Subject: New survey aircraft for our inspection crews

Hello,

We inspect power lines and map farmland with our own crews, and we repair our own aircraft. Our multicopters land too soon and our hand-launched planes need open ground. We want a hybrid VTOL fixed-wing drone of 3 m span: it rises from where it stands, flies on its wing, and comes down again on the same spot. We need 200 a year.

It must carry a 2 kg camera for 90 minutes at a survey speed of about 20 m/s. Ready to fly it may weigh 20 kg at most, as two people lift it over fences. Gusts and clumsy landings can load it with three times its weight, sometimes on two legs only.

The camera looks straight down through a lens of up to 55 mm. It is held by four M3 screws on an 80 mm square, and plugs into an eight-pin GX16 socket: 12 V at up to 5 A, trigger, feedback and a serial line. Whatever protects the lens should stand at least 150 mm above the ground, because we land on stubble.

The aircraft travels in a van, so nothing may be longer than 1.6 m once it is taken apart. One person should rig it in 15 minutes with no more than one hand tool. Propellers, motors, legs and motor electronics must be replaceable at the roadside. The crew must be able to cut power to all motors from outside, with everything closed.

It works outdoors in full summer sun, and showers will catch it.

The builder is a workshop for light plastics and metalwork. It can't laminate composites, and it won't make hardened steel tools for large pieces.

Regards,
Fleet manager

**Design reasoning**

## What the flight asks for

The design mass is 14 kg, or 16 kg with the camera. A sheet-plastic airframe tends to come out heavy, and my estimate is up to 2 kg over, so I size lift and structure for 18 kg, or 177 N. Three times that is 530 N: the gust case for the wing and, shared by two legs, the landing case. Hover needs reserve for climb and control, so the rotors must be able to give twice the weight.

## Rotors for minutes, a wing for the rest

A pure multicopter can't do this. Hovering takes 4 × 1.1 N m × 529 rad/s = 2.3 kW at the shafts, which would empty a 1,332 Wh battery in 34 minutes even without losses. Tilting rotors would save a motor, but put moving joints and more servos in the lift path, for the crew to maintain. I use four fixed lift rotors and one pusher. The price is four idle motors in cruise.

The wing has about 0.9 m² on the 3 m span. At 20 m/s and 18 kg it needs a lift coefficient of 177 / (245 × 0.9) = 0.8, which leaves margin before the stall at about 1.2.

Two booms carry the rotors and run on to the tail. A single tail boom would leave no place for a pusher on the pod's stern, and a tractor propeller would stand in front of the pitot. The tail is an inverted V with a flat top: two moving surfaces do the work of elevator and rudder, and it ties the boom ends together.

## Keeping five propellers apart

The lift propellers are 19 inches, 241 mm in radius, and turn almost level with the wing. Rotor axes at x 220 and 1,255 leave about 100 mm to its leading and trailing edges. The 20 inch pusher fixes the booms' spacing: at 1,020 mm its circle passes about 35 mm from the rear rotors' tips.

## Drives and battery

Each lift propeller gives 44 N at 5,050 rpm, so four hold 176 N. At 7,170 rpm they give 352 N for 2.2 N m each; the motors are rated at 1.3 N m and peak at 2.5. But the balance point, near x 676, lies ahead of the rotors' middle, so the front pair carries 579 / 1,035 = 56%. Level, the four then lift only 176 / 0.56 = 314 N, 1.8 times the weight: missed. All four must move about 60 mm forward, or the front drives grow stronger. The propellers sit directly on the motors, with no gearbox.

The pusher motor is rated at 1.7 N m. The flight's mean power of 550 W at 5,000 rpm is 1.05 N m.

Two 6S, 30 Ah packs in series hold 1,332 Wh. Ninety minutes at 550 W takes 825 Wh. Plain lithium polymer packs of the same 4.9 kg hold 22 Ah, or 977 Wh, which is enough at 16 kg but lasts only about 77 minutes at 18 kg. So the packs are semi-solid lithium, which reaches the 1,332 / 4.9 = 272 Wh/kg this takes. Such cells are about as dense as plain ones, so each pack keeps to 205 × 64 × 90 mm. They are ordered for 90 A steadily, where hover takes 70 A, and for 210 A over ten seconds at full thrust. The packs slide on their floor to set the balance, and the camera hangs close to the balance point, so trim changes little without it.

## Hanging the pod on the wing

The main joiner is a 25 × 22 mm carbon tube, 1,060 long. In the gust each wing lifts 265 N about 0.52 m outside its root: 138 N m on a section modulus of 614 mm³, or 225 MPa, where such tube bears some 500.

One joiner would let the pod pitch. A short 12 mm one stands 105 mm ahead of it, almost over the loaded pod's own centre of mass, so it takes most of the pod's weight. Two plywood bearers lead both joiners into the pod's frames. Star knobs inside the hatch opening lock the wings.

## Booms that unbolt

Inside each boom's fairing runs a 25 × 23 mm carbon spine. A rear rotor at 88 N stands 487 mm behind the fork: 42.9 N m on 435 mm³ is 99 MPa. An M6 bolt and an M5 cross bolt, 144 mm apart, hold the boom to an aluminium plate in the wing. One rear rotor alone loads the cross bolt with 88 × 631 / 144 = 386 N. Both bolts take the same 4 mm key.

Milled aluminium cradles carry the motor on their roof and its controller inside, on a finned plate in the airflow. Cross pins set every fitting square on the spine.

The tail slides into both booms on 34 mm spigots, 50 mm long. It is pushed home first; then each threaded collar is done up by itself, so the two never fight each other.

## Skins without laminating

ASA stands sunlight and forms in hollow moulds that don't need hardened steel. A self-supporting wing skin of 1.5 mm would add about 1.4 m² × 1 mm × 1.07 g/cm³ = 1.5 kg over one of 0.5 mm. So wing and tail skins are 0.5 mm, bonded on foam cores bought cut to shape. Pod and booms are 0.9 mm, over frames and formers, with glass strips lapping their seams. Each shell is split where both halves can leave the mould.

Ailerons and ruddervators are sawn from one hollow ASA profile. Pod frames, ribs and spar webs are laser-cut birch plywood that slots together. Tips, tail fittings, saddles and servo frames are PA12 printed from powder: at 200 a year their shapes don't justify tools. Aluminium serves for legs, threads, sliding fits and motor mounts.

## Standing on stubble

The four legs are one 4 mm plate shape in 7075-T6. With 265 N on one rear leg, splayed 34°, the moment at the socket's edge is 265 × 250 × sin 34° = 37 N m. On 36 × 4² / 6 = 96 mm³ that is 386 MPa, against a yield near 500. Sideways drift comes on top: 50 N outward at the foot reaches yield, so the plate must become thicker. The sockets are bolted between pairs of plywood frames. Two M5 screws free a leg, and a 3 mm key reaches them through slots in the belly.

## Moving the surfaces

One servo type serves all four surfaces: 1.2 N m, on a 15 mm arm and a 20 mm horn. At 28 m/s an aileron at full throw needs roughly 480 Pa × 0.039 m² × 0.052 m × 0.3 = 0.29 N m. The linkage gives 0.53 continuously and 1.6 at peak. The same air puts about 480 × 0.09 × 0.8 = 35 N on each tail panel.

## Power and signals

The packs feed two bus bars through a 150 A fuse and an arming plug on the nose's centreline, ahead of the hatch. Pulling it cuts every drive with the hatch shut. In the nose's side its grip would lie about 130 mm from a front propeller; here both circles stay about 270 mm away. One switch of the transmitter is set as motor stop: the crew use it first, then pull the plug from ahead of the nose. The plug's seat joins the two shells where it interrupts their seam strip. Its rim stands above them, and a sponge seal on the plug lies on it against the rain. A rubber cap from the box covers the rim while the plug is out. Plugs in the wing roots and boom saddles mate as the pieces go together. At full thrust one side draws 2 × 1,650 W / 44.4 V = 74 A before losses, through 90 A contacts. Both sides together then draw about 150 A before losses, and with losses more than the fuse's rating, so full thrust is for short bursts only. The tail's three contacts are concentric, so they mate at any angle. Two hoses join the pitot and static port to the airspeed sensor.

## Building and servicing

The pod's frames, decks and equipment are joined first, then the two shells close round them. Each wing is built up in its lower skin and closed by the upper. Boom fittings are bonded and pinned on the spine before the shells go on. The avionics shelf draws out forward like a drawer. A lift propeller has two screws, the pusher's a single nut, a controller's plate two screws, and a lift motor four more behind that plate. Bonded wings are exchanged whole.

## Check against the brief

The changes to the aircraft asked for here and above, among them the plugs for motors and controllers, aren't in the model that follows yet, and they hold up the release.

- **Span 3 m:** met, at 2 × 1,500 mm.
- **Payload 2 kg, camera fixing and socket:** met, with M3 holes on 80 mm and a GX16 at 12 V and 5 A; the window is clear over 64 mm.
- **90 minutes:** not shown yet. I estimate 77 × 30 / 22 = 105 minutes with the airframe 2 kg heavy, but drag and hover energy have to be worked out first. At 18 kg the rotors give less than twice the weight, so the packs must not grow heavier. Whether their voltage holds up at full thrust needs a bench test.
- **20 m/s:** to be tested in flight.
- **20 kg:** met, at 16 kg as modelled or 18 kg on the heavy estimate, as long as the packs keep to 4.9 kg.
- **Three times its weight:** the joiner holds on paper, the legs only without sideways drift. The plywood round the sockets' screws sees about 47 MPa, still to be compared with its bearing strength, so landing needs a drop test, and the outer wing a proof load.
- **Lens cover 150 mm up:** met, at 187 mm. But the rubber aerial hangs to 81 mm and the pusher's tip to 70 mm, and tall stubble will reach both. So the aerial must move to the pod's top, and the pusher needs a sensor that parks it level.
- **1.6 m in the van:** met; a boom is the longest, at 1,443 mm with its propellers turned across.
- **Rigging:** one 4 mm key, met; 15 minutes, to be tested.
- **Roadside repair:** met for propellers and legs. Motors and controllers unscrew, but no plugs are specified yet for their power leads, so that part is missed until they are. Each controller needs 80 A plugs on its two supply and three motor leads; room for them has to be worked out.
- **Outside cut-off:** met, with the plug's grip about 270 mm from both front propellers' circles. With the rotors running it must still be reached from ahead of the nose, never from the side.
- **Sun and showers:** to be tested. The hatch has a gasket and the tail feet drain, but the motors are open and need sealed bearings. The foam softens near 75 °C, so its heat in the sun has to be worked out.
- **200 a year:** not shown; the workshop laminates nothing, but the hours per aircraft must be added up.

One weakness stays: with four rotors, losing one in hover means losing the aircraft, mostly too low for a parachute to open. So the crew's instructions keep everybody farther from the landing spot than the greatest height at which it hovers. The buyer has yet to be asked whether that will do; if not, each station needs a second motor and propeller.

design.py (build123d, millimetres) builds the pieces and their assembly, and ends with product, the parts list, where each made piece names the folder of its shop programs. Its other words: bodies: what moves as one, the first standing still; joins: how the copies of a body hold; joints: a tree, each at 0 in the pose drawn; stops: copies that meet at the end of a range; loops: pins that close a linkage; springs: their two ends; cables: drawn only; order: each copy with the way it comes from, and how far; show: about six seconds of the product at work; yearly: how many are made in a year; spec: the ratings, loads, sizes and flows of such a product; drives: what moves each axis; tools: tool points with their payload; balances: it walks, flies, swims or balances. Part 1 of 4:

FILE: design.py
"""Twin-boom lift-plus-cruise VTOL drone. x runs aft from the nose, y to starboard, z up from the floor."""

import math
from bisect import bisect
from functools import cache

from build123d import *


POD_WALL, BOOM_WALL, SKIN, HATCH_WALL = 0.9, 0.9, 0.5, 1
SEAM, GLUE = 0.09, 0.2  # half the bond line between two shells, and the bond line under one
POD_TAPE, BOOM_TAPE, TAPE_GLUE = (16, 0.4), (12, 0.3), 0.14  # width and thickness of the glass strips that lap the seams inside
LEAN = 0.03  # draft of a shell at its seam
ROOM = POD_WALL + GLUE
PLY, FRAME_T, SLOT_PLAY = 3, 4, 0.15

# Pod: x, half width, top, bottom, chine
POD = [(6, 17, 309, 275, 292), (15, 32, 321, 264, 294), (35, 53, 341, 251, 301), (80, 79, 372, 235, 314), (150, 106, 410, 215, 332),
       (250, 123, 447, 203, 352), (350, 129, 471, 197, 366), (450, 130, 482, 193, 374), (580, 128, 484, 190, 378), (700, 124, 478, 190, 378),
       (850, 114, 456, 198, 370), (1000, 91, 421, 222, 354), (1100, 66, 392, 248, 340), (1175, 43, 368, 274, 326)]
POD_FULL = (2.2, 2.8)  # 2 is an ellipse: above and below the chine
POD_STATIONS = [3, 6, 10, 16, 25, 37, 53, 73, 98, 128, 165, 205, *range(250, 1151, 50), 1185]
NOSE_X, NOSE_Z, NOSE_R, STERN_X = 6, 292, 17, 1167
PITOT_D, PITOT_L, PITOT_STEP = 10, 55, 22
PITOT_THREAD, PITOT_SHANK, PITOT_BORE, PITOT_NIPPLE, BUSH_L, BUSH_NECK, BUSH_FACE = 8, 12, 3.2, (5, 6), 14, 26, NOSE_X - 0.15
VENT_X, VENT_Z, VENT_D = 1130, 306, 18
POD_TAPES = {"nose crown": (1, 30, 70), "aft crown": (1, 706, 1146), "nose keel": (-1, 30, 318), "front keel": (-1, 334, 446), "middle keel": (-1, 464, 588),
             "rear keel": (-1, 764, 882), "stern keel": (-1, 1030, 1146)}  # above or below, from x, to x
BEARER_Y, BEARER_Z, BEARER_TAB, BEARER_RIM = 95, (364, 396), 22, 8  # inboard face
CRUISE_COOLER_X, COOLER_SUNK, COOLER_SEAT = 975, 3.5, (104, 54, 2.5)  # in the belly
TAIL_BRACE_TOP, TAIL_FRAME_WAY = 268, (120, 278, 310)
STATIC_X, STATIC_Y, STATIC_D = 100, 12, 5
FRAME_X = {"nose": 118, "floor": 312, "leg brace": 428, "leg": 478, "front": 543, "rear": 806, "tail brace": 863, "tail": 913}  # front faces
LONGERON_Y, LONGERON_Z, LONGERON_D = 80, 335, 10
FLOOR_Z, FLOOR_HALF, DECK_Z, DECK_GLUE, SHELF_HALF, TAB, TAB_Y = 275, 82, 247, 0.1, 82, 30, 36  # undersides
SHELF_Z = LONGERON_Z + LONGERON_D / 2
SHELF_FRONT, SHELF_SCREWS = (116, 32), [(y, SHELF_Z - 11) for y in (-20, 20)]
TEE_NUT, SOCKET_WASHER = (4, 3.7, 10, 0.8), (9, 4.3, 0.8)  # barrel and flange of an M3 tee nut; ISO 7089 M4
FIREWALL_T, FIREWALL_PLAY, STERN_RING_L, STERN_RING_T, STERN_OPEN, STERN_BOLTS = 3, 0.4, 14, 2, 68, 81

# Hatch: its rim lies on a plane that rises aft
HATCH_SLOPE = 10
HATCH = Pos(158, 0, 394) * Rot(0, -HATCH_SLOPE, 0)
HATCH_FRONT, HATCH_REAR, HATCH_GAP = -25, 386, 0.7
HATCH_PLAN = [(HATCH_FRONT, 62, 32), (110, 125, 0), (240, 114, 0), (HATCH_REAR, 97, 72)]  # x, half width, corner radius
SILL_TOP, SILL_GLUE = -3, 0.1  # its rear edge is bonded to the front frame
GASKET_T, GASKET_W, GASKET_SETBACK = 5, 5, 2  # soft semi-closed-cell EPDM sponge of the 3 kPa grade
SILL_OPEN = [(0, 48, 14), (75, 76, 0), (190, 88, 0), (366, 80, 30)]
TONGUE_W, TONGUE_L = 66, 10
CATCH_WEB_W, CATCH_WEB_T = 136, 2  # the web joins the hatch's frame to its skin
CATCH_PLAY = 0.2  # the gasket holds the bottom of the catch's hole against the latch pin
LATCH_X, LATCH_COVER, LATCH_Z, LATCH_TRAVEL = 672, 46, 468, 7
LATCH_D, LATCH_HEAD_D, LATCH_HEAD_L, LATCH_TIP_X, KNOB_X, KNOB_THREAD = 4, 10, 20, 528, 658, 3
CATCH_X, LATCH_HEAD_X = (LATCH_TIP_X - 8, LATCH_TIP_X + LATCH_TRAVEL - 2), KNOB_X - LATCH_HEAD_L / 2
SPRING_X = LATCH_HEAD_X + LATCH_HEAD_L
LATCH_L = SPRING_X - LATCH_TIP_X
SPRING_D, SPRING_WIRE, SPRING_L, SPRING_FREE = 7.5, 0.6, 24, 32
PUCK_X, PUCK_Z, PUCK_D, PUCK_FLANGE, PUCK_H, PUCK_PCD, PUCK_LEAD_Y = 580, 488, 54, 64, 19, 62, 14
AERIAL_X, AERIAL_Z, AERIAL_L, AERIAL_FOOT, AERIAL_D = 326, 193, 112, 40, 17

FOOT_Y, FOOT_D, FOOT_H, FOOT_R, FOOT_SEAT, FOOT_SPLAY = 195, 55, 17, 4, 14, 32
FOOT_HOLLOW = (38, 4)
LEGS = {"front": (455, 30), "rear": (890, 34)}  # x, splay
LEG_T, LEG_TOP, LEG_TOE, LEG_W, LEG_TOE_W, LEG_CUFF = 4, 286, -7, 36, 26, (44, 190, 215)
LEG_BOLTS, SOCKET_W, SOCKET_L, SOCKET_T, SOCKET_GROOVE, SOCKET_BOLTS = (259, 277), 46, 36, 10, 2, (254, 282)
SOCKET_S, SOCKET_SCREW_Z = LEG_TOP - SOCKET_L / 2, (SOCKET_T + SOCKET_GROOVE) / 2
LEG_SLOTS = {"front": (81, 13, 62), "rear": (59, 14, 30)}  # y and width of the leg's slot, half length of the key's slot

# Payload bay
BAY_X, BAY_L, BAY_W, BAY_LAP, BAY_POSTS, BAY_POST_L, WINDOW_D = 676, 170, 116, 7, (144, 84), 50, 70
PAYLOAD_PLATE, PAYLOAD_T, PAYLOAD_HOLES, DAMPERS, DAMPER_H, LENS_D = (120, 104), 2, 80, (140, 36), 10, 76
PAYLOAD_Z, DECK_WAY_Y = DECK_Z - DAMPER_H - PAYLOAD_T, 78
BAY_SEAT_Z, WINDOW_Z, WINDOW_T = DECK_Z - BAY_POST_L, 190, 2
PAYLOAD_SOCKET_X, PAYLOAD_SOCKET, PAYLOAD_REGULATOR, PAYLOAD_REGULATOR_AT = 775, (16, 12), (24, 44, 12), (786, -42)

# Wing, in its own frame: the origin lies on the chord under the main joiner
JOINER_X, WING_Z, INCIDENCE, ROOT_Y, ROOT_GAP, HALF_SPAN = 668, 414, 2, 138, 0.15, 1500
WING = Pos(JOINER_X, 0, WING_Z) * Rot(0, INCIDENCE, 0)
LEADING = [(0, -222), (138, -187), (300, -149), (510, -106), (700, -76), (900, -42), (1100, -2), (1200, 24), (1300, 56), (1400, 100),
           (1450, 138), (1480, 178), (1494, 214), (1500, 252)]  # y, x
HINGE_X, HINGE_SWEEP, HINGE_GAP = 143, 4.7, 1.3
WING_HIGH = {1: 0.085, -1: 0.04}  # of the chord, above and below it
WING_STATIONS = [128, *range(205, 1106, 75), 1170, 1230, 1285, 1332, 1372, 1405, 1432, 1453, 1469, 1480, 1487]
TIP_STATIONS = [1380, 1405, 1427, 1446, 1461, 1473, 1483, 1490, 1495, 1498, 1499.7]
TIP_FROM, SKIN_END, CORNER_R = 1400, 1478, 2
STUB_FLARE = [(78, 14), (91, 10), (104, 5.5), (116, 2.3), (128, 0.5), (138, 0), (146, -0.25)]  # y, how far the blend stands out
STUB_BREAKS, STUB_FILLET = (6, 14, 22), 5
STUB_EDGE = 3.4  # half the stub's trailing edge
FLAP_C, FLAP_T, FLAP_EDGE, FLAP_WALL, FLAP_NOSE, FLAP_BEVEL = 52, 12, 1.2, 0.6, 0.6, 1.9
AILERON_Y, AILERON_L, AILERON_BAY, END_GAP = 650, 750, 950, 1
TAPE_T, TAPE_DEPTH, TAPE_FLANGE = 0.3, 10, 7
JOINERS = {"main": (0, 7, 25, 22, 1060), "front": (-105, 7, 12, 10, 304)}  # x, z, outside, bore, length
SLEEVE_WALL, SLEEVE_PLAY = {"main": 1.5, "front": 1}, 0.1  # the main sleeve is the torque tube from boom to root
SPAR_X, SPAR_SWEEP, SPAR_T, SPAR_CAP, SPAR_END, LAP_Z = 20, 6.5, 3, 3, 1390, 5
RIB_Y = JOINERS["main"][4] / 2 + 0.3  # inboard face of the rib that ends the sleeve
CORE_Y, CORE_GLUE, CORE_WALL, CORE_WEB, CORE_NOSE = {"inner": (153, 490), "outer": (RIB_Y + PLY + 0.1, SPAR_END)}, 0.15, 7, 8, 20
LEAD_TUNNEL = {"inner": (56, 26, 5), "outer": (55, 55, CORE_WALL)}  # how far it ends ahead of the hinge, inboard and outboard, and its wall
LOCK_X, LOCK_Z, LOCK_D, LOCK_L, LOCK_FLANGE, LOCK_FLANGE_T = -148, 7, 9, 10, 20, 2
LOCK_SPACER, LOCK_KNOB, LOCK_THREAD_L = (10, 5.3, 55), (30, 14), 13  # the spacer brings the knob into the hatch's opening
ROOT_PLUG_X, ROOT_PLUG_Z, ROOT_PLUG = 70, 5, (44, 14)
HARDPOINT_T, HARDPOINT_X, LEAD_HOLE, NOTCH_R = 10, (612, 825), (750, 415, 16), 2.5
TANG_X, TANG_Z, TANG_R, TANG_FILLET, TANG_BORE = 768, 385, 6, 3, 5.3
TANG_ROOM = 2 * (TANG_R + TANG_FILLET) + 1
BOLT_X, WASHER_D, WASHER_T, WASHER_Z = 624, 20, 5, 443
WASHER_SEAT = WASHER_Z - WASHER_T
PANEL_LINE, PANEL_LINE_DEEP = [(ROOT_Y - 2, -20), (540, 33)], 0.2  # y, x

# Servo bay, about the hinge: x aft, y along the hinge, the cover on -z
SERVO_X, SERVO_Z, SERVO_CASE, SERVO_Y, SERVO_LUGS = -56, -1, (30, 35, 11), 11, [(-81, -7), (-45, -19), (-45, -1)]
SERVO_BAY, SERVO_BAY_X, SERVO_RIM, COVER_T, COVER_SCREWS = (52, 62), -63, 9, 1.2, (42, 54)
ARM_L, ARM_Y, ARM_T, HORN_L, BALL_D, BALL_W, LINK_L, ROD_L = 15, 14, 2.5, 20, 4.8, 5, 15, 44
SERVO_FLOOR, SERVO_LUG_T, FRAME_TOP, LINK_THREAD, SERVO_LEAD_X = SERVO_Z + SERVO_CASE[2] / 2, 1.5, 6.2, (5.5, LINK_L), SERVO_BAY_X - 6
ROD_Y = ARM_Y + ARM_T + BALL_W / 2
ROD_RUN = math.hypot(SERVO_X, HORN_L + SERVO_Z - ARM_L)
ROD_DIP = math.degrees(math.atan2(HORN_L + SERVO_Z - ARM_L, -SERVO_X))
THROW = {"aileron": 20, "ruddervator": 25}

# Boom, about its axis: x, half width, top, bottom, fullness
BOOM_Y, BOOM_Z = 510, 371
BOOM = [(120, 4, 2.6, 3, 2), (124, 13, 6, 9, 2), (135, 23, 11, 17, 2.1), (155, 33, 17, 22, 2.3), (185, 41, 22, 25, 2.7), (220, 43, 23, 26, 3),
        (260, 39, 25, 26, 3), (310, 30, 28, 26, 3), (380, 26, 30, 25, 3), (500, 26, 29, 25, 3), (600, 26, 27, 25, 3), (880, 26, 27, 25, 3),
        (980, 26, 30, 25, 3), (1130, 27, 30, 25, 3), (1200, 34, 27, 25, 3), (1255, 41, 23, 26, 3), (1310, 33, 24, 25, 2.8), (1360, 24, 23, 23, 2.3),
        (1405, 21.5, 21.3, 21.3, 2), (1435, 21.5, 21.3, 21.3, 2)]
BOOM_STATIONS = [120, 121.5, 124, 128, 135, 145, 160, 180, 205, 232, 262, 296, 335, 380, *range(440, 1101, 60), 1145, 1180, 1208, 1232, 1255, 1280, 1305, 1332, 1360, 1386, 1410, 1433]
BOOM_END, ROTOR_X, MOTOR_WELL = 1425, (220, 1255), 73
SPINE_D, SPINE_BORE, SPINE_Z = 25, 23, -8
CRADLE_L, CRADLE_W, CRADLE_WALL, CRADLE_Z, CRADLE_SOCKET, CRADLE_SCREWS = 84, 38, 2, (-22, 15), 34, 76
CRADLE_BOSS, CRADLE_TAP, SOCKET_D, SEAT_BORE, CRADLE_EDGE = 8, 8, 28.6, 14, 0.8
SEAT_T, SEAT_LEAD_X, SEAT_LEAD = 3, 25, (9, 20)
GROMMET_WALL, GROMMET_LIP, GROMMET_GRIP = 1, 1.2, 0.1
COOLER, COOLER_FIN, COOLER_SLOT, COOLER_PITCH, COOLER_FIN_L = (CRADLE_L, 37, 2), 5, 4, 6.4, 64
ESC_SCREWS, ESC_TAP, ESC_HEAD_ROOM = 40, 5, 8
COOLER_FINS_W = 5 * COOLER_PITCH - COOLER_SLOT
LEAD_WAY = (16.5, 5, 11)  # y, z and diameter of the ways beside the spine
REBATE, CRADLE_R, LEAD_IN = (26, 17, 0.5, 10), 4.5, 0.5  # x, y, z and width of the leads' way out of a cradle
CRADLE_END, CRADLE_NOSE, CRADLE_WALL_TOP, TUBE_SEAT_BORE = CRADLE_L / 2 + CRADLE_SOCKET, (CRADLE_L / 2, CRADLE_L / 2 + 1), 19, 35
PIN_D, PIN_HOLE, PIN_X, SPINE_PIN_L = 3, 3.05, CRADLE_END - CRADLE_SOCKET / 2, 28  # cross pins, drilled in one jig, set every fitting square on its tube
FORMER_X, FORMER_GLUE = (ROTOR_X[0] + CRADLE_END, ROTOR_X[1] - CRADLE_END - PLY), 0.18
TAIL_WAY = (-10.5, -4, 7)
SPINE_X, TUBE_X = (ROTOR_X[0] + CRADLE_L / 2 + 0.5, ROTOR_X[1] - CRADLE_L / 2 - 0.5), ROTOR_X[1] + CRADLE_NOSE[1]
BOOM_TAPE_X = (170, 1335)
ESC = (60, 30, 14)
SADDLE_FOOT = 20
LUG_L, LUG_RING, LUG_W, LUG_TOP, LUG_TAP, LUG_FILLET, LUG_WAY = 12, 29, 12, 34, 14, 4, 22
FORK_Z, FORK_GAP, FORK_R, FORK_HEAD_D = (6.5, 21), HARDPOINT_T + 0.4, 2.2, 9.5
SADDLE_ROOMS = [(570, 786, 39), (818, 882, 30)]  # from x, to x, width
SADDLE = [(10, 535, 912, 25), (20, 540, 910, 23.5), (29, 549, 906, 22), (38, 557, 902, 22), (50, 561, 900, 24)]  # z, nose, tail, half width
BOOM_PLUG_X, BOOM_PLUG, BOOM_PLUG_Z, PLUG_FACE_Z = 802, (24, 36), 379, 401
EAR_L, EAR_T, EAR_SUNK, EAR_TAP, SOCKET_FACE_Z = 9, 2, 2, 7, PLUG_FACE_Z + 0.3  # the boom socket's ears
EAR_SCREWS, EAR_SEAT = BOOM_PLUG[0] + EAR_L, SOCKET_FACE_Z + EAR_SUNK + EAR_T
TUBE_D, TUBE_BORE, COUPLER_X = 40, 38, 1531
SPIGOT_D, SPIGOT_BORE, SPIGOT_L, SPIGOT_NECK, NECK_BORE, SPIGOT_WEB = 34, 29, 50, 40, 37, 3
THREAD_D, THREAD_PITCH, THREAD_L, MOUTH, SOCKET_DEPTH, SOCKET_FLANGE = 45, 1.5, 14, 17, 37, (42.8, 4)
COLLAR_D, COLLAR_LIP, FERRULE_D, FERRULE_L = 48, 6, 48, 16
CONTACT_RINGS, CONTACT_GAP, CONTACT_FLANGE = (0, 4.5, 9), 1.5, 1  # radii of the tail's three sprung contacts
CONTACT_VENT_R, CONTACT_VENT_D = 13, 2  # outside the tracks
O_RING_X, O_RING_GROOVE, O_RING = 14, (30.9, 2.7), (30.7, 2)
LOCK_RING_X, LOCK_RING_GROOVE, LOCK_RING = 1.2, (42.4, 2), (40, 1.5)  # squeezed by a fifth in the collar's lip, it keeps the collar from shaking loose
LOCK_RING_RAMP = (0.5, 1.5)  # height and length of its lead-in on the socket; the tail tube's epoxy fills it flush once the collar is on

# Tail panel, in its own frame: x aft from the leading edge, y along the span from the boom's axis
TAIL_X, TAIL_SLOPE, TAIL_SWEEP, TAIL_RISE, TAIL_BEND_R = 1586, 49, 6, 580, 25
TAIL_HINGE, TAIL_HIGH, TAIL_ROOT, TAIL_END, TAIL_BAY = 124, 9.5, 26, 544, 108
TAIL_FOOT_X, TAIL_FOOT_END, TAIL_FOOT_D, TAIL_FOOT_CONE, TAIL_WALL = 1580, 1814, 46, 60, 0.9
TAIL_SPAR_X, TAIL_SPAR_D, TAIL_PLUG_L, TAIL_LEAD_X, DRAIN_X, DRAIN_D = 20, 10, 14, 50, 150, 4
TOP_WEB_X, TOP_WEB_T = (50, 80, 110), 1  # behind the top's leading edge
TAIL_SKIN_L, RUDDERVATOR_L, SPAR_Y = TAIL_END - TAIL_ROOT - 2 * ROOT_GAP, TAIL_END - TAIL_ROOT - 2 * END_GAP, (TAIL_ROOT - 4, TAIL_END + 6)

# Tail coupler: z runs aft from the end of the tail tube
COLLAR_RELIEF = (THREAD_D + 0.6, SOCKET_FLANGE[1])
FERRULE_Z, SPIGOT_END = TAIL_FOOT_X - COUPLER_X - FERRULE_L, TAIL_FOOT_X - COUPLER_X + 24
COLLAR_FROM, COLLAR_END = MOUTH - SOCKET_FLANGE[1] - COLLAR_LIP, FERRULE_Z - 1

# Motors
MOTOR_D, MOTOR_BASE, MOTOR_CAP, MOTOR_SHAFT, SLOTS, POLES = 70, 6, 6, 8, 24, 28
BEARING, STATOR_D, BEARING_TUBE, ADAPTER_BAR, PUSHER_SHAFT_L = (16, 5), 60, 22, 6, 32  # bearings 688
MOTORS = {"lift": (15, 32, 14), "cruise": (20, 30, 12)}  # stack, bolt circle, height of the propeller's seat over the cap
PUSHER_Z, SPACER_D, SPACER_L = 324, 63, 22
SPACER_BORE, SPACER_WAY = 20, (8.5, 62)  # width and angle of each of four ways
MOTOR_Z = BOOM_Z + CRADLE_Z[1]

# Propellers: radius, chord, thickness, blade angle, how far the middle of the chord leads
LIFT_BLADE = [(21, 17, 3.8, 0, 0), (27, 19, 4, 0, 0), (36, 25, 4.6, 11, 0), (52, 40, 4.5, 25, -2), (80, 54, 4, 23, -4), (120, 50, 3.5, 16, -3), (175, 39, 2.8, 11, -1),
              (228, 26, 2, 8.5, 1), (237, 21, 1.8, 8, 1), (241, 13, 1.5, 8, 1)]
LIFT_STATIONS = [21, 26, 32, 41, 52, 66, 82, 100, 120, 143, 167, 189, 208, 222, 231, 237, 241]
HUB_L, HUB_W, HUB_T, HUB_BORE, HUB_SCREWS, CLAMP_T, BLADE_EDGE = 56, 22, 4.4, 10, 34, 2.5, 0.9
PUSHER_BLADE = [(0, 40, 23, 0, 0), (14, 36, 22, 6, 0), (34, 28, 17, 26, 0), (62, 33, 11, 30, 0), (105, 45, 8, 21, 0), (155, 48, 6.4, 15, 0),
                (205, 40, 5, 11, 0), (238, 28, 3.8, 10, 0), (250, 16, 3, 9, 0), (254, 6, 2.4, 9, 0)]
PUSHER_STATIONS = [0, 10, 21, 34, 49, 66, 86, 108, 132, 156, 180, 202, 220, 234, 243, 249, 252.5, 254]
PUSHER_HUB, PUSHER_BORE, PUSHER_WASHER = 18, 8, (26, 3)
PUSHER_ANGLE = 148
DRIVE_PINS, DRIVE_PIN = 20, (3, 8)
ROTORS = {"front left": (0, -1, -1, 9), "front right": (0, 1, 1, -59), "rear left": (1, -1, 1, -42), "rear right": (1, 1, -1, 66)}  # station, side, hand, angle

# Equipment
PACK, PACK_X, PACK_Y, STRAP_W, STRAP_T, STRAP_X = (205, 64, 90), 410, 35, 20, 1.5, (-45, 45)
BOARD, BOARD_R, BOARD_X, BOARD_HOLES, STANDOFF_L = (86, 64, 1.6), 3, 197, (76, 54), 8
AUTOPILOT, AUTOPILOT_X, PAD = (84, 50, 24), 596, (14, 14, 5)
RADIO, REGULATOR, RECEIVER, AIR_SENSOR, SIDE_Y = (56, 30, 14), (56, 30, 16), (40, 22, 10), (30, 22, 10), 64
ARMING, ARMING_X, ARMING_SUNK, ARMING_PINS, ARMING_SEAT, ARMING_DEEP = (44, 20, 22), 90, 4, (22, 7), (68, 44), 6  # in the crown, ahead of the hatch
ARMING_RIM, ARMING_SEAL_T = (4, 6), 3  # the rim's width, and its top over the mating face; the hatch gasket's sponge, pressed from 5
FUSE, FUSE_AT, CURRENT_SENSOR, CURRENT_SENSOR_AT, MAIN_WAY = (70, 26, 22), (195, -60), (36, 22, 18), (262, 62), (96, 293, 30)
BUS_BAR, BUS_X, BUS_SCREWS, BUS_TAP = (20, 90, 20), (270, 243), 72, 6  # minus, plus
SIDE_UNITS = {"Telemetry radio": (580, -SIDE_Y), "Servo regulator": (642, -SIDE_Y), "Control receiver": (585, SIDE_Y)}
AIR_SENSOR_X, PLUG_DEEP, LONGERON_L, SLEEVE_Y = 142, 14, 800, ROOT_Y + 1
SLEEVE_L = {name: size[4] / 2 - SLEEVE_Y for name, size in JOINERS.items()}
SHELF_TOP, FLOOR_TOP, DECK_TOP = SHELF_Z + PLY, FLOOR_Z + PLY, DECK_Z + PLY
BOARD_PLACE = Pos(BOARD_X, 0, FLOOR_TOP + STANDOFF_L) * Rot(0, 0, -90)
# The power board's plugs: the minus pad of each, and the step to its plus pad
BOARD_PLUGS = {"supply": ((0, 23), (7.2, 0)), "servos": ((38, 10), (-5, 0)), "payload": ((38, -4), (-5, 0)), "autopilot": ((-34, 6), (0, -6.25)), "sensor": ((-17, 14), (2.5, 0))}

SIDES = {"left": -1, "right": 1}
LOW = (Align.CENTER, Align.CENTER, Align.MIN)
HIGH = (Align.CENTER, Align.CENTER, Align.MAX)
FAR = 4000
MOULD_LIP = 5
PITCH = {2: 0.4, 3: 0.5, 4: 0.7, 5: 0.8, 6: 1, 8: 1.25}


# ---------------------------------------------------------------- curves and outer forms

def sin(a):
    return math.sin(math.radians(a))


def cos(a):
    return math.cos(math.radians(a))


def tan(a):
    return math.tan(math.radians(a))


def table(rows, x):
    """The row at x, on curves that pass through the given rows and never overshoot them."""
    steps = [b[0] - a[0] for a, b in zip(rows, rows[1:])]
    rates = [[(v - u) / h for u, v in zip(a[1:], b[1:])] for a, b, h in zip(rows, rows[1:], steps)]
    inner = [[3 * (g + h) / ((2 * h + g) / p + (h + 2 * g) / q) if p * q > 0 else 0 for p, q in zip(a, b)]
             for a, b, g, h in zip(rates, rates[1:], steps, steps[1:])]
    slopes = [rates[0], *inner, rates[-1]]
    k = min(max(bisect([r[0] for r in rows], x) - 1, 0), len(steps) - 1)
    h = steps[k]
    t = min(max((x - rows[k][0]) / h, 0), 1)
    past = x - rows[k][0] - t * h
    return [(1 + 2 * t) * (1 - t) ** 2 * a + t * (1 - t) ** 2 * h * p + t * t * (3 - 2 * t) * b + t * t * (t - 1) * h * q + past * (p if past < 0 else q)
            for a, b, p, q in zip(rows[k][1:], rows[k + 1][1:], slopes[k], slopes[k + 1])]


def spline(points):
    return Edge.make_spline(list(points), parameters=list(range(len(points))))


def closed(*items):
    """A closed wire through edges and points, with straight lines where they don't meet."""
    ends = [(i @ 0, i @ 1) if isinstance(i, Edge) else (Vector(i), Vector(i)) for i in items]
    edges = []
    for item, (_, end), (start, _) in zip(items, ends, ends[1:] + ends[:1]):
        edges += [item] if isinstance(item, Edge) else []
        edges += [Edge.make_line(end, start)] if (end - start).length > 1e-5 else []
    return Wire(edges)


def slab(x=(-FAR, FAR), y=(-FAR, FAR), z=(-FAR, FAR)):
    (x0, x1), (y0, y1), (z0, z1) = sorted(x), sorted(y), sorted(z)
    return Solid.make_box(x1 - x0, y1 - y0, z1 - z0, Plane((x0, y0, z0)))


def rod(d, start, end):
    way = Vector(end) - Vector(start)
    return Solid.make_cylinder(d / 2, way.length, Plane(start, z_dir=way))


def tap_drill(d, deep):
    """Diameter and depth of the core hole for a thread that deep."""
    return d - PITCH[d], deep + 4 * PITCH[d]


def tapped(d, deep, mouth, way):
    core, drilled = tap_drill(d, deep)
    return rod(d, mouth, Vector(mouth) + Vector(way) * deep) + rod(core, mouth, Vector(mouth) + Vector(way) * drilled)


def slot(x, y, long, wide):
    with BuildSketch() as sketch:
        with Locations((x, y)):
            SlotOverall(long, wide)
    return sketch.sketch.face()


def across(shape, plane=Plane.XZ):
    return shape.mirror(plane)


def cut_face(body, plane):
    """The section of a body, in the plane's own coordinates."""
    found = body.intersect(Face.make_rect(FAR, FAR, plane))
    return plane.to_local_coords(max(found.faces(), key=lambda f: f.area))


def upright(face):
    return face if face.normal_at().Z > 0 else -face


def plan(rows, grow=0.0):
    """An outline that is symmetric about x, from rows of x, half width and corner radius."""
    corners = [(x, -w, r) for x, w, r in rows] + [(x, w, r) for x, w, r in rows[::-1]]
    face = Face(Wire.make_polygon([c[:2] for c in corners]))
    for x, y, r in corners:
        face = face.fillet_2d(r or 150, [face.vertices().sort_by_distance((x, y, 0))[0]])
    return Face(face.outer_wire().offset_2d(grow)) if grow else face


def rim_at(wall):
    """Half bodies run a little past their seam, and their rooms further."""
    return -0.6 if wall > 0 else -0.3


def half_hull(point, stations, up, wall, lip):
    """Half a body along x whose skin is point(x, angle), set in by wall. lip carries it on past the seam, for its mould."""
    sections, steps = [], 20
    for x in stations:
        points, middle = [], (point(x, 0) + point(x, math.pi)) / 2
        for k in range(steps + 1):
            p, a = point(x, math.pi * k / steps), min(max(math.pi * k / steps, 0.01), math.pi - 0.01)
            out = (point(x, a + 0.005) - point(x, a - 0.005)).cross(Vector(1, 0, 0)).normalized()
            out *= math.copysign(1, out.dot(p - middle))
            points.append(p - out * wall * math.hypot(1, (point(x + 0.2, a) - point(x - 0.2, a)).dot(out) / 0.4))
        for k in (0, -1):
            points[k] += up * (rim_at(wall) - points[k].dot(up))
        skirt = [p - up * lip + (p - middle).normalized() * lip * 2 * LEAN for p in (points[-1], points[0])] if lip else []
        sections.append(closed(spline(points), *skirt))
    return Solid.make_loft(sections)


def oval(a, wide, high, full):
    """A point of a full oval that leaves its seam (a = 0) with draft: along the seam, and away from it."""
    c, s = math.cos(a), math.sin(a)
    r = (abs(c) ** full + abs(s) ** full) ** (-1 / full)
    return r * c * (wide - LEAN * high * abs(r * s) * abs(r * c)), high * r * s


def pod_point(x, a):
    half, top, bottom, chine = table(POD, x)
    above = math.cos(a) > 0
    z, y = oval(a, top - chine if above else chine - bottom, half, 2 + (POD_FULL[not above] - 2) * (1 - math.exp(-x / 120)))
    return Vector(x, y, chine + z)


@cache
def pod_form(wall=0.0, lip=0.0):
    """The starboard half of the pod."""
    return half_hull(pod_point, POD_STATIONS, Vector(0, 1, 0), wall, lip)


def pod_within(shape, wall=0.0):
    """What lies inside the pod's skin, or a skin set in by wall, of a shape that is symmetric about the keel."""
    half = shape & slab(y=(0, FAR)) & pod_form(wall)
    return half + across(half)


def pod_section(plane, wall):
    """The pod's section on a plane whose own x or y runs to starboard."""
    sideways = plane.x_dir.Y > 0.5
    half = upright((cut_face(pod_form(wall), plane) & (slab(x=(0, FAR)) if sideways else slab(y=(0, FAR)))).face())
    return (half + upright(across(half, Plane.YZ if sideways else Plane.XZ))).face()


@cache
def boom_form(side, wall=0.0, lip=0.0):
    """The upper (1) or lower (-1) half of a boom."""
    def point(x, a):
        half, top, bottom, full = table(BOOM, x)
        y, z = oval(a, half, top if side > 0 else bottom, full)
        return Vector(x, y, side * z)
    nose = BOOM_STATIONS[0] + max(wall, 0)
    return half_hull(point, [nose, *(x for x in BOOM_STATIONS if x > nose + 1)], Vector(0, 0, side), wall, lip)


def naca(u):
    """Thickness along a four-digit section, 1 at its thickest."""
    return 2.969 * math.sqrt(u) - 1.26 * u - 3.516 * u ** 2 + 2.843 * u ** 3 - 1.015 * u ** 4


def foil(lead, rear, flap, high, edge):
    """One side of a section from the leading edge (0) to the rear web (1), where it is edge high."""
    u = (rear - lead) / (rear - lead + flap)
    return lambda s: Vector(lead + s * (rear - lead), 0, high * naca(u * s) + (edge - high * naca(u)) * s * s)


def hinge_x(y):
    return HINGE_X + y * tan(HINGE_SWEEP)


def tip_round(y):
    """1 along the wing, falling to 0 round its tip."""
    return math.sqrt(1 - (max(y - TIP_FROM, 0) / (HALF_SPAN - TIP_FROM + 2)) ** 3)


def wing_foil(y, side):
    lead, rear, flap = table(LEADING, y)[0], hinge_x(y) - HINGE_GAP, FLAP_C * tip_round(y)
    return foil(lead, rear, flap, WING_HIGH[side] * (rear - lead + flap), FLAP_T / 2 * tip_round(y))


def tail_foil():
    return foil(0, TAIL_HINGE - HINGE_GAP, FLAP_C, TAIL_HIGH, FLAP_T / 2)


def foil_points(line, grow, end=1.0, rake=0.0, steps=14):
    """Points along one side, grown outward; rake is the leading edge's sweep, as a slope."""
    points = []
    for k in range(steps + 1):
        s = end * (k / steps) ** 2
        way = (line(min(s + 1e-4, 1)) - line(max(s - 1e-4, 0))).normalized() if k else Vector(0, 0, 1)
        points.append(line(s) + Vector(-way.Z, 0, way.X) * grow * math.hypot(1, rake * (1 - s) * way.Z))
    return points


def foil_height(line, x):
    return line((x - line(0).X) / (line(1).X - line(0).X)).Z


def skin_section(line, y, side, wall, lip, rake=0.0):
    """A skin's section: nose, camber, and the rear web turned down to the seam."""
    rear, r, rim = line(1).X - wall, CORNER_R - wall, rim_at(wall)
    points = foil_points(line, -wall, 1 - CORNER_R / (line(1).X - line(0).X), rake)
    points[0], top = Vector(points[0].X, 0, rim), points[-1]
    corner = [top, Vector(top.X + (rear - top.X) * cos(45), 0, top.Z - r * (1 - cos(45))), Vector(rear, 0, top.Z - r)]
    web = [Vector(rear + 0.05, 0, rim), *([Vector(rear + 0.3, 0, -lip), Vector(points[0].X - 0.3 * math.hypot(1, rake), 0, -lip)] if lip else [])]
    points, corner, web = [[Vector(p.X, y, side * p.Z) for p in row] for row in (points, corner, web)]
    return closed(spline(points), Edge.make_three_point_arc(*corner), *web)


def full_section(upper, lower, y, flap, edge, grow=0.0, breaks=()):
    """A whole section with its trailing wedge, flap long and edge thick at each side of its round end. breaks: the points at which its curve is divided."""
    above, below = ([Vector(p.X, y, side * p.Z) for p in foil_points(line, grow)] for line, side in ((upper, 1), (lower, -1)))
    x, r = upper(1).X + flap, edge + grow
    points = above[::-1] + below[1:]
    curve, ends = spline(points), [0, *breaks, len(points) - 1]
    parts = [curve.trim(points[a], points[b]) for a, b in zip(ends, ends[1:])] if breaks else [curve]
    return closed(*parts, Edge.make_three_point_arc((x, y, -r), (x + r, y, 0), (x, y, r)))


def rake_at(y):
    return table(LEADING, y + 0.5)[0] - table(LEADING, y - 0.5)[0]


@cache
def wing_form(side, wall=0.0, lip=0.0):
    """The upper (1) or lower (-1) half of the starboard wing, ahead of the hinge."""
    return Solid.make_loft([skin_section(wing_foil(y, side), y, side, wall, lip, rake_at(y)) for y in WING_STATIONS])


def wing_section(plane):
    """The room inside the wing on a plane."""
    upper, lower = (upright(cut_face(wing_form(side, SKIN + GLUE), plane)) for side in (1, -1))
    return (upper + lower).face()


@cache
def stub_form(wall=0.0):
    """The starboard wing stub, with its blend into the pod."""
    sections = []
    for y, flare in STUB_FLARE:
        slope = table(STUB_FLARE, y + 0.5)[0] - table(STUB_FLARE, y - 0.5)[0]
        sections.append(full_section(wing_foil(ROOT_Y, 1), wing_foil(ROOT_Y, -1), y, FLAP_C - STUB_EDGE + HINGE_GAP, STUB_EDGE, flare - wall * math.hypot(1, slope), STUB_BREAKS))
    return WING * Solid.make_loft(sections)


def tail_form(side, start, end, wall=0.0, lip=0.0):
    """The outer (1) or inner (-1) half of a tail panel, ahead of the hinge."""
    return Solid.extrude(Face(skin_section(tail_foil(), start, side, wall, lip)), (0, end - start, 0))


def tail_section(y, hollow=False):
    flap, edge = FLAP_C + HINGE_GAP - FLAP_EDGE / 2, FLAP_EDGE / 2
    if hollow:
        flap, edge = 0.75 * flap, edge + 0.25 * (FLAP_T / 2 - edge)
    return full_section(tail_foil(), tail_foil(), y, flap, edge, -TAIL_WALL * hollow)


# ---------------------------------------------------------------- frames of reference

def where(place, *point):
    return (place * Pos(*point)).position


def way(place, *direction):
    return where(place, *direction) - place.position


def frame_place(name):
    return Plane.YZ.offset(FRAME_X[name]).location


def rib_place(y, thick, side):
    """A flat piece in the wing whose inboard face lies y from the keel."""
    return WING * Plane.XZ.offset(-y - thick if side > 0 else y).location


def spar_x(y):
    return SPAR_X + (y - ROOT_Y) * tan(SPAR_SWEEP)


def spar_plane(side=1):
    """The spar's middle: x runs outboard from the root, y up."""
    run = Vector(sin(SPAR_SWEEP), side * cos(SPAR_SWEEP), 0)
    return Plane((SPAR_X, side * ROOT_Y, 0), x_dir=run, z_dir=run.cross(Vector(0, 0, 1)))


def hinge_place(y, side=1):
    """On the wing's hinge line, in the wing's frame."""
    return Pos(hinge_x(y), side * y, 0) * Rot(0, 0, -side * HINGE_SWEEP)


def panel_place(side):
    """A tail panel: z points to its outer face, y up the port panel and down the starboard one."""
    return Pos(TAIL_X, side * BOOM_Y, BOOM_Z) * Rot(-side * TAIL_SLOPE, 0, 0) * Rot(0, 0, -side * TAIL_SWEEP)


def leg_place(name, side):
    """A leg's middle, from its foot: y runs up the leg, z outward and up."""
    x, splay = LEGS[name]
    return Pos(x, side * FOOT_Y, FOOT_SEAT) * Rot(0, 0, 90 + 90 * side) * Rot(90 - splay, 0, 0)


def cruise_cooler_place():
    """On the plate's inner face, along the belly: z points out."""
    keel = lambda x: Vector(x, 0, table(POD, x)[2])
    run = (keel(CRUISE_COOLER_X + COOLER[0] / 2) - keel(CRUISE_COOLER_X - COOLER[0] / 2)).normalized()
    out = Vector(run.Z, 0, -run.X)
    return Plane(keel(CRUISE_COOLER_X) - out * COOLER_SUNK, x_dir=run, z_dir=out).location


def arming_place():
    """On the arming socket's mating face, along the crown: x points to starboard, z out."""
    crown = lambda x: Vector(x, 0, table(POD, x)[1])
    run = (crown(ARMING_X + 10) - crown(ARMING_X - 10)).normalized()
    out = Vector(-run.Z, 0, run.X)
    return Plane(crown(ARMING_X) - out * ARMING_SUNK, x_dir=(0, 1, 0), z_dir=out).location


def joiner_at(name):
    return where(WING, JOINERS[name][0], 0, JOINERS[name][1])


def either(pitch):
    return [(-pitch / 2, 0), (pitch / 2, 0)]


def corners(width, height):
    return [(sx * width / 2, sy * height / 2) for sx in (-1, 1) for sy in (-1, 1)]


def circle_of(diameter, count, start=0):
    return [(diameter / 2 * cos(start + 360 * k / count), diameter / 2 * sin(start + 360 * k / count)) for k in range(count)]


def left_of(piece):
    with BuildPart() as part:
        add(across(piece))
    return part.part


# ---------------------------------------------------------------- shells

def crown_z(x, y):
    """The height of the pod's back."""
    low, high = 0, math.pi / 2
    for _ in range(20):
        a = (low + high) / 2
        low, high = (a, high) if pod_point(x, a).Y < abs(y) else (low, a)
    return pod_point(x, low).Z


@cache
def hatch_opening():
    """Seen from above: arcs that follow the hatch's edge at HATCH_GAP."""
    outline = upright((pod_section(Plane(HATCH), 0) & plan(HATCH_PLAN)).face()).outer_wire()
    arcs = []
    for edge in outline.order_edges():
        count = {GeomType.LINE: 1, GeomType.CIRCLE: 2}.get(edge.geom_type, 6)
        points = []
        for t in (k / count / 2 for k in range(2 * count + 1)):
            out, p = (edge % t).cross(Vector(0, 0, 1)), where(HATCH, *(edge @ t))
            for _ in range(4):
                p += way(HATCH, 0, 0, crown_z(p.X, p.Y) - p.Z)
            points.append(Vector(p.X, p.Y) + out * math.copysign(HATCH_GAP, out.dot(edge @ t - outline.center())))
        if edge.length > 12:
            if arcs and (arcs[-1] @ 1 - points[0]).length < 12:
                points[0] = arcs[-1] @ 1
            if arcs and (arcs[0] @ 0 - points[-1]).length < 12:
                points[-1] = arcs[0] @ 0
            arcs += [Edge.make_three_point_arc(*points[k:k + 3]) for k in range(0, 2 * count, 2)]
    return Face(closed(*arcs))


def crown_cutouts():
    with BuildSketch() as sketch:
        with Locations((LATCH_X, 0)):
            RectangleRounded(LATCH_COVER + 0.6, LATCH_COVER + 0.6, 5.3)
        with Locations((PUCK_X, 0)):
            SlotOverall(2 * PUCK_LEAD_Y + 10, 10, rotation=90)
    return sketch.sketch


def belly_cutouts():
    with BuildSketch() as sketch:
        with Locations((BAY_X, 0)):
            RectangleRounded(BAY_L, BAY_W, 14)
        for name, (x, _) in LEGS.items():
            y, wide, reach = LEG_SLOTS[name]
            with Locations((x, y)):
                RectangleRounded(LEG_W + 4, wide, 3)
            with Locations((x, 0)):
                SlotOverall(2 * reach, 12, rotation=90)
        with Locations((AERIAL_X, 0)):
            Circle(5)
        with Locations((CRUISE_COOLER_X, 0)):
            RectangleRounded(COOLER[0] + 2, COOLER[1] + 2, 6)
    return sketch.sketch


def arming_port(play):
    """Round the arming plug, in its own frame."""
    with BuildSketch() as sketch:
        RectangleRounded(ARMING[0] + 2 * play, ARMING[1] + 2 * play, 2 + play)
    return sketch.sketch


def pod_body(wall=0.0, lip=0.0):
    """The starboard half with its wing stub."""
    with BuildPart() as part:
        add(pod_form(wall, lip))
        add(stub_form(wall))
        fillet(part.edges(Select.NEW), STUB_FILLET + wall)
    return part.part


@cache
def pod_shell():
    with BuildPart() as part:
        add(pod_body() & slab((NOSE_X, STERN_X), (SEAM, ROOT_Y)))
        add(pod_body(POD_WALL), mode=Mode.SUBTRACT)
        extrude(Pos(0, 0, HATCH.position.Z - 18) * hatch_opening(), 130, dir=(0, 0, 1), mode=Mode.SUBTRACT)
        extrude(Pos(0, 0, LATCH_Z) * crown_cutouts(), 40, mode=Mode.SUBTRACT)
        extrude(Pos(0, 0, FLOOR_Z) * belly_cutouts(), -120, mode=Mode.SUBTRACT)
        add(rod(STATIC_D, (STATIC_X, STATIC_Y, 0), (STATIC_X, STATIC_Y, FLOOR_Z)), mode=Mode.SUBTRACT)
        add(rod(VENT_D, (VENT_X, 0, VENT_Z), (VENT_X, 100, VENT_Z)), mode=Mode.SUBTRACT)
        extrude(arming_place() * Pos(0, 0, -ARMING_DEEP) * arming_port(ARMING_RIM[0] + 0.5), 30, mode=Mode.SUBTRACT)
    return part.part


def make_pod_right():
    return pod_shell()


def make_pod_left():
    return left_of(pod_shell())


@cache
def pod_tape_room():
    return upright(cut_face(pod_form(POD_WALL + TAPE_GLUE), Plane.XZ.offset(-POD_TAPE[0] / 2)))


def pod_tape(name):
    """Bonded half into the starboard shell, it is the lip that the port shell is bonded on."""
    side, start, end = POD_TAPES[name]
    band = (pod_tape_room() & slab(x=(start, end))).face() - Pos(0, -side * POD_TAPE[1]) * pod_tape_room()
    with BuildPart() as part:
        extrude(Plane.XZ * band.face(), POD_TAPE[0] / 2, both=True)
    return part.part


@cache
def hatch_form(wall=0.0, start=HATCH_FRONT - 8, end=HATCH_REAR + 8, floor=-MOULD_LIP):
    """The pod's crown over the hatch's plane, in the hatch's frame."""
    return HATCH.inverse() * pod_within(HATCH * slab((start, end), (-150, 150), (floor, 100)), wall)


def make_hatch():
    with BuildPart() as part:
        add(hatch_form() & Solid.extrude(plan(HATCH_PLAN), (0, 0, 100)))
        add(hatch_form(HATCH_WALL), mode=Mode.SUBTRACT)
    return part.part


def wing_cutouts(side):
    """What is routed out of the upper (1) or lower (-1) skin of the starboard wing."""
    at = lambda x, z: (where(WING.inverse(), x, 0, z).X, BOOM_Y)
    with BuildSketch() as sketch:
        if side > 0:
            with Locations(at(BOLT_X, WASHER_Z)):
                Circle(WASHER_D / 2 + 0.5)
        else:
            with Locations(at(BOLT_X, PLUG_FACE_Z)):
                Circle(LUG_WAY / 2)
            with Locations(at(TANG_X, PLUG_FACE_Z)):
                RectangleRounded(TANG_ROOM + 1, HARDPOINT_T + 2, 3)
            with Locations(at(BOOM_PLUG_X, PLUG_FACE_Z)):
                RectangleRounded(EAR_SCREWS + EAR_L + 2, BOOM_PLUG[1] + 2, 3)
            with Locations(hinge_place(AILERON_BAY) * Pos(SERVO_BAY_X, 0)):
                RectangleRounded(*SERVO_BAY, 5)
    return sketch.sketch


def panel_line():
    """The bottom of the line that runs along the upper skin, from the root to the boom."""
    (y0, x0), (y1, x1) = PANEL_LINE
    places = [(x0 + (x1 - x0) * k / 8, y0 + (y1 - y0) * k / 8) for k in range(9)]
    return [Vector(x, y, foil_height(wing_foil(y, 1), x) - PANEL_LINE_DEEP) for x, y in places]


@cache
def wing_skin(side):
    with BuildPart() as part:
        add(wing_form(side) & slab(y=(ROOT_Y + 2 * ROOT_GAP, SKIN_END), z=(side * SEAM, side * FAR)))
        add(wing_form(side, SKIN), mode=Mode.SUBTRACT)
        extrude(wing_cutouts(side), 50 * side, mode=Mode.SUBTRACT)
        if side > 0:
            add(Solid.make_loft([closed(p, p + (1, 0, 1), p + (-1, 0, 1)) for p in panel_line()]), mode=Mode.SUBTRACT)
    return part.part


def make_upper_skin_right():
    return wing_skin(1)


def make_lower_skin_right():
    return wing_skin(-1)


def make_upper_skin_left():
    return left_of(wing_skin(1))


def make_lower_skin_left():
    return left_of(wing_skin(-1))


def boom_cutouts(side):
    with BuildSketch() as sketch:
        with Locations([(x, 0) for x in ROTOR_X]):
            if side > 0:
                Circle(MOTOR_WELL / 2)
            else:
                RectangleRounded(COOLER[0] + 2, COOLER[1] + 2, 6)
        if side > 0:
            with Locations((BOLT_X, 0)):
                Circle(LUG_WAY / 2)
            with Locations((TANG_X, 0)):
                RectangleRounded(TANG_ROOM + 1, HARDPOINT_T + 4, 3)
            with Locations((BOOM_PLUG_X, 0)):
                RectangleRounded(BOOM_PLUG[0] + 2, BOOM_PLUG[1] + 2, 3)
    return sketch.sketch


def boom_shell(side):
    with BuildPart() as part:
        add(boom_form(side) & slab(x=(0, BOOM_END), z=(side * SEAM, side * FAR)))
        add(boom_form(side, BOOM_WALL), mode=Mode.SUBTRACT)
        extrude(boom_cutouts(side), 50 * side, mode=Mode.SUBTRACT)
        if side > 0:
            add(rod(FORK_HEAD_D, (TANG_X, 0, TANG_Z - BOOM_Z), (TANG_X, 50, TANG_Z - BOOM_Z)), mode=Mode.SUBTRACT)
    return part.part


def make_boom_top():
    return boom_shell(1)


def make_boom_bottom():
    return boom_shell(-1)


def boom_tape():
    """Laps the starboard seam of a boom; turned over, the port one."""
    wide, thick = BOOM_TAPE
    upper, lower = (upright(cut_face(boom_form(side, BOOM_WALL + TAPE_GLUE), Plane.XY.offset(side * wide / 2))) for side in (1, -1))
    edge = lambda x: min((room & slab(x=(x - 0.01, x + 0.01))).bounding_box().max.Y for room in (upper, lower))
    places = [(x, edge(x)) for x in range(BOOM_TAPE_X[0], BOOM_TAPE_X[1] + 1, 5)]
    with BuildPart() as part:
        extrude(Face(closed(spline(places), spline([(x, y - thick) for x, y in places[::-1]]))), wide / 2, both=True)
    return part.part


def tail_cutout():
    with BuildSketch() as sketch:
        with Locations((TAIL_HINGE + SERVO_BAY_X, TAIL_BAY - (TAIL_ROOT + TAIL_END) / 2)):
            RectangleRounded(*SERVO_BAY, 5)
    return sketch.sketch

def tail_skin(side):
    with BuildPart() as part:
        add(tail_form(side, -TAIL_SKIN_L / 2, TAIL_SKIN_L / 2) & slab(z=(side * SEAM, side * FAR)))
        add(tail_form(side, -TAIL_SKIN_L, TAIL_SKIN_L, SKIN), mode=Mode.SUBTRACT)
        if side < 0:
            extrude(tail_cutout(), -20, mode=Mode.SUBTRACT)
    return part.part


def make_tail_outer_skin():
    return tail_skin(1)


def make_tail_inner_skin_left():
    return tail_skin(-1)


def make_tail_inner_skin_right():
    return left_of(tail_skin(-1))


# ---------------------------------------------------------------- pod: frames, decks, hatch and legs

def plate(sketch, thick):
    with BuildPart() as part:
        extrude(sketch, thick, dir=(0, 0, 1))
    return part.part


def tube(outside, bore, length):
    with BuildPart() as part:
        Cylinder(outside / 2, length, align=LOW)
        Hole(bore / 2)
    return part.part


def frame_sketch(name, windows, tabs=(), holes=()):
    """A frame to the pod's section, with the longerons' holes. windows: width, bottom, top; tabs: a deck's underside, where its tabs stand."""
    x = FRAME_X[name]
    section = pod_section(Plane.YZ.offset(x if x < POD[7][0] else x + FRAME_T), ROOM)
    taped = (section & slab(x=(POD_TAPE[0] / 2, FAR))).bounding_box()
    with BuildSketch() as sketch:
        add((section & slab(y=(taped.min.Y + POD_TAPE[1], taped.max.Y - POD_TAPE[1]))).face())
        with Locations((LONGERON_Y, LONGERON_Z), (-LONGERON_Y, LONGERON_Z)):
            Circle((LONGERON_D + SLOT_PLAY) / 2, mode=Mode.SUBTRACT)
        for wide, bottom, top in windows:
            with Locations((0, (bottom + top) / 2)):
                RectangleRounded(wide, top - bottom, min(top - bottom, wide) / 3, mode=Mode.SUBTRACT)
        for z, y in tabs:
            with Locations((y, z + PLY / 2), (-y, z + PLY / 2)):
                Rectangle(TAB + SLOT_PLAY, PLY + SLOT_PLAY, mode=Mode.SUBTRACT)
        if name in ("front", "rear"):
            with Locations([(side * (BEARER_Y + FRAME_T / 2), sum(BEARER_Z) / 2) for side in SIDES.values()]):
                Rectangle(FRAME_T + SLOT_PLAY, BEARER_TAB + SLOT_PLAY, mode=Mode.SUBTRACT)
        for d, places in holes:
            with Locations(list(places)):
                Circle(d / 2, mode=Mode.SUBTRACT)
    return sketch.sketch


def socket_bolts(name):
    """Where the leg sockets' screws pass their frame: y, z."""
    return [tuple(where(leg_place(name, side), 0, s, socket_middle()))[1:] for side in SIDES.values() for s in SOCKET_BOLTS]


def socket_middle():
    return LEG_T / 2 - SOCKET_GROOVE + SOCKET_SCREW_Z


def make_nose_frame():
    return plate(frame_sketch("nose", [(120, 290, 366), (70, 238, 264)], [(FLOOR_Z, TAB_Y)]), FRAME_T)


def keel_frame(name, top, window, legs=None):
    """A frame across the pod's bottom. Two of them take a pair of leg sockets between them."""
    return plate(frame_sketch(name, [window], holes=[(4.5, socket_bolts(legs))] if legs else []) & slab(y=(0, top)), FRAME_T)


def make_floor_frame():
    return keel_frame("floor", FLOOR_Z, (140, 218, 260))


def make_leg_brace():
    return keel_frame("leg brace", FLOOR_Z, (84, 208, 258), "front")


def make_leg_frame():
    return keel_frame("leg", FLOOR_Z, (84, 208, 258), "front")


def make_tail_brace():
    return keel_frame("tail brace", TAIL_BRACE_TOP, (46, 218, 250), "rear")


def make_front_frame():
    y, z, d = MAIN_WAY
    holes = [(LATCH_D + 0.4, [(0, LATCH_Z)]), (d, [(-y, z), (y, z)]), (TEE_NUT[0], SHELF_SCREWS)]
    with BuildSketch() as sketch:
        add(frame_sketch("front", [(180, SHELF_Z + 4, 450), (140, 286, 318), (120, 205, 238)], [(FLOOR_Z, TAB_Y), (DECK_Z, TAB_Y)], holes))
        with Locations((0, SHELF_Z + 25)):
            Rectangle(2 * SHELF_HALF + 2, 50, mode=Mode.SUBTRACT)
        with Locations((-LONGERON_Y, SHELF_Z), (LONGERON_Y, SHELF_Z)):
            Rectangle(6, 4, mode=Mode.SUBTRACT)
    return plate(sketch.sketch, FRAME_T)


def make_rear_frame():
    return plate(frame_sketch("rear", [(164, 354, 438), (172, 262, 322), (100, 208, 238)], [(DECK_Z, TAB_Y), (SHELF_Z, TAB_Y)]), FRAME_T)


def make_tail_frame():
    return plate(frame_sketch("tail", [(128, 322, 420), TAIL_FRAME_WAY, (46, 222, 258)], holes=[(4.5, socket_bolts("rear"))]), FRAME_T)


def make_bearer():
    """In x and z. Both joiners pass through it, and it hangs the front and the rear frame on them, so that the stubs are only fairings."""
    (start, end), (bottom, top) = between("front", "rear"), BEARER_Z
    front, main = joiner_at("front"), joiner_at("main")
    small, large = JOINERS["front"][2] / 2 + BEARER_RIM, sleeve_d("main") / 2 + BEARER_RIM
    with BuildSketch() as sketch:
        Polygon((start, bottom), (end, bottom), (end, top), (main.X + 2 * large, top), (main.X + large * 0.7, main.Z + large), (main.X - large * 0.7, main.Z + large),
                (main.X - 2 * large, top), (front.X + 3 * small, top), (front.X + small * 0.7, front.Z + small), (start, front.Z + small), align=None)
        fillet([v for v in vertices() if start + 1 < v.X < end - 1], BEARER_RIM)
        with Locations((start - FRAME_T / 2, (bottom + top) / 2), (end + FRAME_T / 2, (bottom + top) / 2)):
            Rectangle(FRAME_T, BEARER_TAB)
        for at, d in ((front, JOINERS["front"][2]), (main, sleeve_d("main"))):
            with Locations((at.X, at.Z)):
                Circle((d + SLOT_PLAY) / 2, mode=Mode.SUBTRACT)
    return plate(sketch.sketch, FRAME_T)


def deck_sketch(outline, start, end):
    """A deck with two tabs at each end."""
    with BuildSketch() as sketch:
        add(outline)
        with Locations([(x, y) for x in (start - FRAME_T / 2, end + FRAME_T / 2) for y in (-TAB_Y, TAB_Y)]):
            Rectangle(FRAME_T, TAB)
    return sketch.sketch


def deck_outline(rows):
    """From rows of x and half width."""
    return Face(closed(*[(x, -w) for x, w in rows], *[(x, w) for x, w in rows[::-1]]))


def between(front, rear):
    return FRAME_X[front] + FRAME_T, FRAME_X[rear]


def board_screws():
    return [(BOARD_X + x, y) for x, y in corners(*BOARD_HOLES[::-1])]


def bus_screws():
    return [(x, side * BUS_SCREWS / 2) for x in BUS_X for side in SIDES.values()]


def make_battery_floor():
    """Ahead of the packs it carries fuse, bus bars and power board, all in the hatch's opening."""
    start, end = between("nose", "front")
    with BuildSketch() as sketch:
        add(deck_sketch(deck_outline([(start, FLOOR_HALF - 8), (start + 50, FLOOR_HALF), (end, FLOOR_HALF)]), start, end))
        for x in STRAP_X:
            with Locations([(PACK_X + x, k * 2 * PACK_Y) for k in (-1, 0, 1)]):
                Rectangle(STRAP_W + 0.4, 2 * PACK_Y - PACK[1] + 0.2, mode=Mode.SUBTRACT)
        with Locations((FRAME_X["leg"] + 32, 0)):
            RectangleRounded(36, 110, 14, mode=Mode.SUBTRACT)
        with Locations((BOARD_X, 0)):
            RectangleRounded(BOARD[1] - 8, BOARD[0] - 26, 14, mode=Mode.SUBTRACT)
        with Locations([(PACK_X - 14, y) for y in (-PACK_Y - 4, PACK_Y + 4)]):
            SlotOverall(56, 36, mode=Mode.SUBTRACT)
        with Locations([(FRAME_X["floor"] + dx, side * 40) for dx in (-16, 22) for side in SIDES.values()] + [(AIR_SENSOR_X + 2, side * 42) for side in SIDES.values()]):
            SlotOverall(44, 20, rotation=90, mode=Mode.SUBTRACT)
        with Locations(board_screws() + bus_screws()):
            Circle(1.7, mode=Mode.SUBTRACT)
    return plate(sketch.sketch, PLY)


def make_payload_deck():
    """Bonded to the shell along both sides. The camera stands up through its opening."""
    ends = between("front", "rear")
    with BuildSketch() as sketch:
        add(deck_sketch((pod_section(Plane.XY.offset(DECK_Z), POD_WALL + DECK_GLUE) & slab(x=ends)).face(), *ends))
        with Locations((BAY_X, 0)):
            RectangleRounded(*PAYLOAD_PLATE, 16, mode=Mode.SUBTRACT)
            for d, places in ((3.4, corners(*BAY_POSTS)), (4.5, corners(*DAMPERS)), (28, corners(2 * (BAY_X - SIDE_UNITS["Telemetry radio"][0]), 2 * DECK_WAY_Y))):
                with Locations(places):
                    Circle(d / 2, mode=Mode.SUBTRACT)
            with Locations((0, -DECK_WAY_Y), (0, DECK_WAY_Y)):
                SlotOverall(90, 28, mode=Mode.SUBTRACT)
        with Locations((PAYLOAD_SOCKET_X, 0)):
            Circle(PAYLOAD_SOCKET[0] / 2 + 0.15, mode=Mode.SUBTRACT)
    return plate(sketch.sketch, PLY)


def make_shelf():
    """A drawer: it slides on the longerons, through the front frame, until its tabs enter the rear one. Its leads unplug at its front or at the power board."""
    ends = FRAME_X["front"], FRAME_X["rear"]
    with BuildSketch() as sketch:
        add(deck_sketch(deck_outline([(x, SHELF_HALF) for x in ends]), *ends))
        chamfer(vertices().group_by(Axis.X)[-1], 1)
        with Locations((ends[1] - 12, 0)):
            RectangleRounded(120, 2 * SHELF_HALF - 24, 16, align=(Align.MAX, Align.CENTER), mode=Mode.SUBTRACT)
        with Locations((AUTOPILOT_X, 0)):
            RectangleRounded(AUTOPILOT[0] - 40, AUTOPILOT[1] + 20, 10, mode=Mode.SUBTRACT)
    return plate(sketch.sketch, PLY)


def make_shelf_front():
    with BuildSketch() as sketch:
        with Locations((0, SHELF_Z - 4)):
            RectangleRounded(*SHELF_FRONT, 5)
        with Locations((-TAB_Y, SHELF_Z + PLY / 2), (TAB_Y, SHELF_Z + PLY / 2)):
            Rectangle(TAB + SLOT_PLAY, PLY + SLOT_PLAY, mode=Mode.SUBTRACT)
        with Locations(SHELF_SCREWS):
            Circle(1.7, mode=Mode.SUBTRACT)
    return plate(sketch.sketch, FRAME_T)


def stern_bolts():
    """y and z."""
    return [(y, PUSHER_Z + z) for y, z in circle_of(STERN_BOLTS, 4, 45)]


def make_stern_ring():
    """Bonded into the stern; the firewall is screwed to it from outside, past the motor."""
    end = STERN_X - FIREWALL_T
    with BuildPart() as part:
        add(pod_within(slab(x=(end - STERN_RING_L, end)), POD_WALL + DECK_GLUE))
        add(pod_within(slab(x=(end - STERN_RING_L - 1, end - STERN_RING_T)), POD_WALL + STERN_RING_T), mode=Mode.SUBTRACT)
        for y, z in stern_bolts():
            add(rod(8, (end - 7, y, z), (end, y, z)))
            add(rod(4, (end - 7, y, z), (end, y, z)), mode=Mode.SUBTRACT)
        add(rod(STERN_OPEN, (end - STERN_RING_L, 0, PUSHER_Z), (end, 0, PUSHER_Z)), mode=Mode.SUBTRACT)
    return part.part
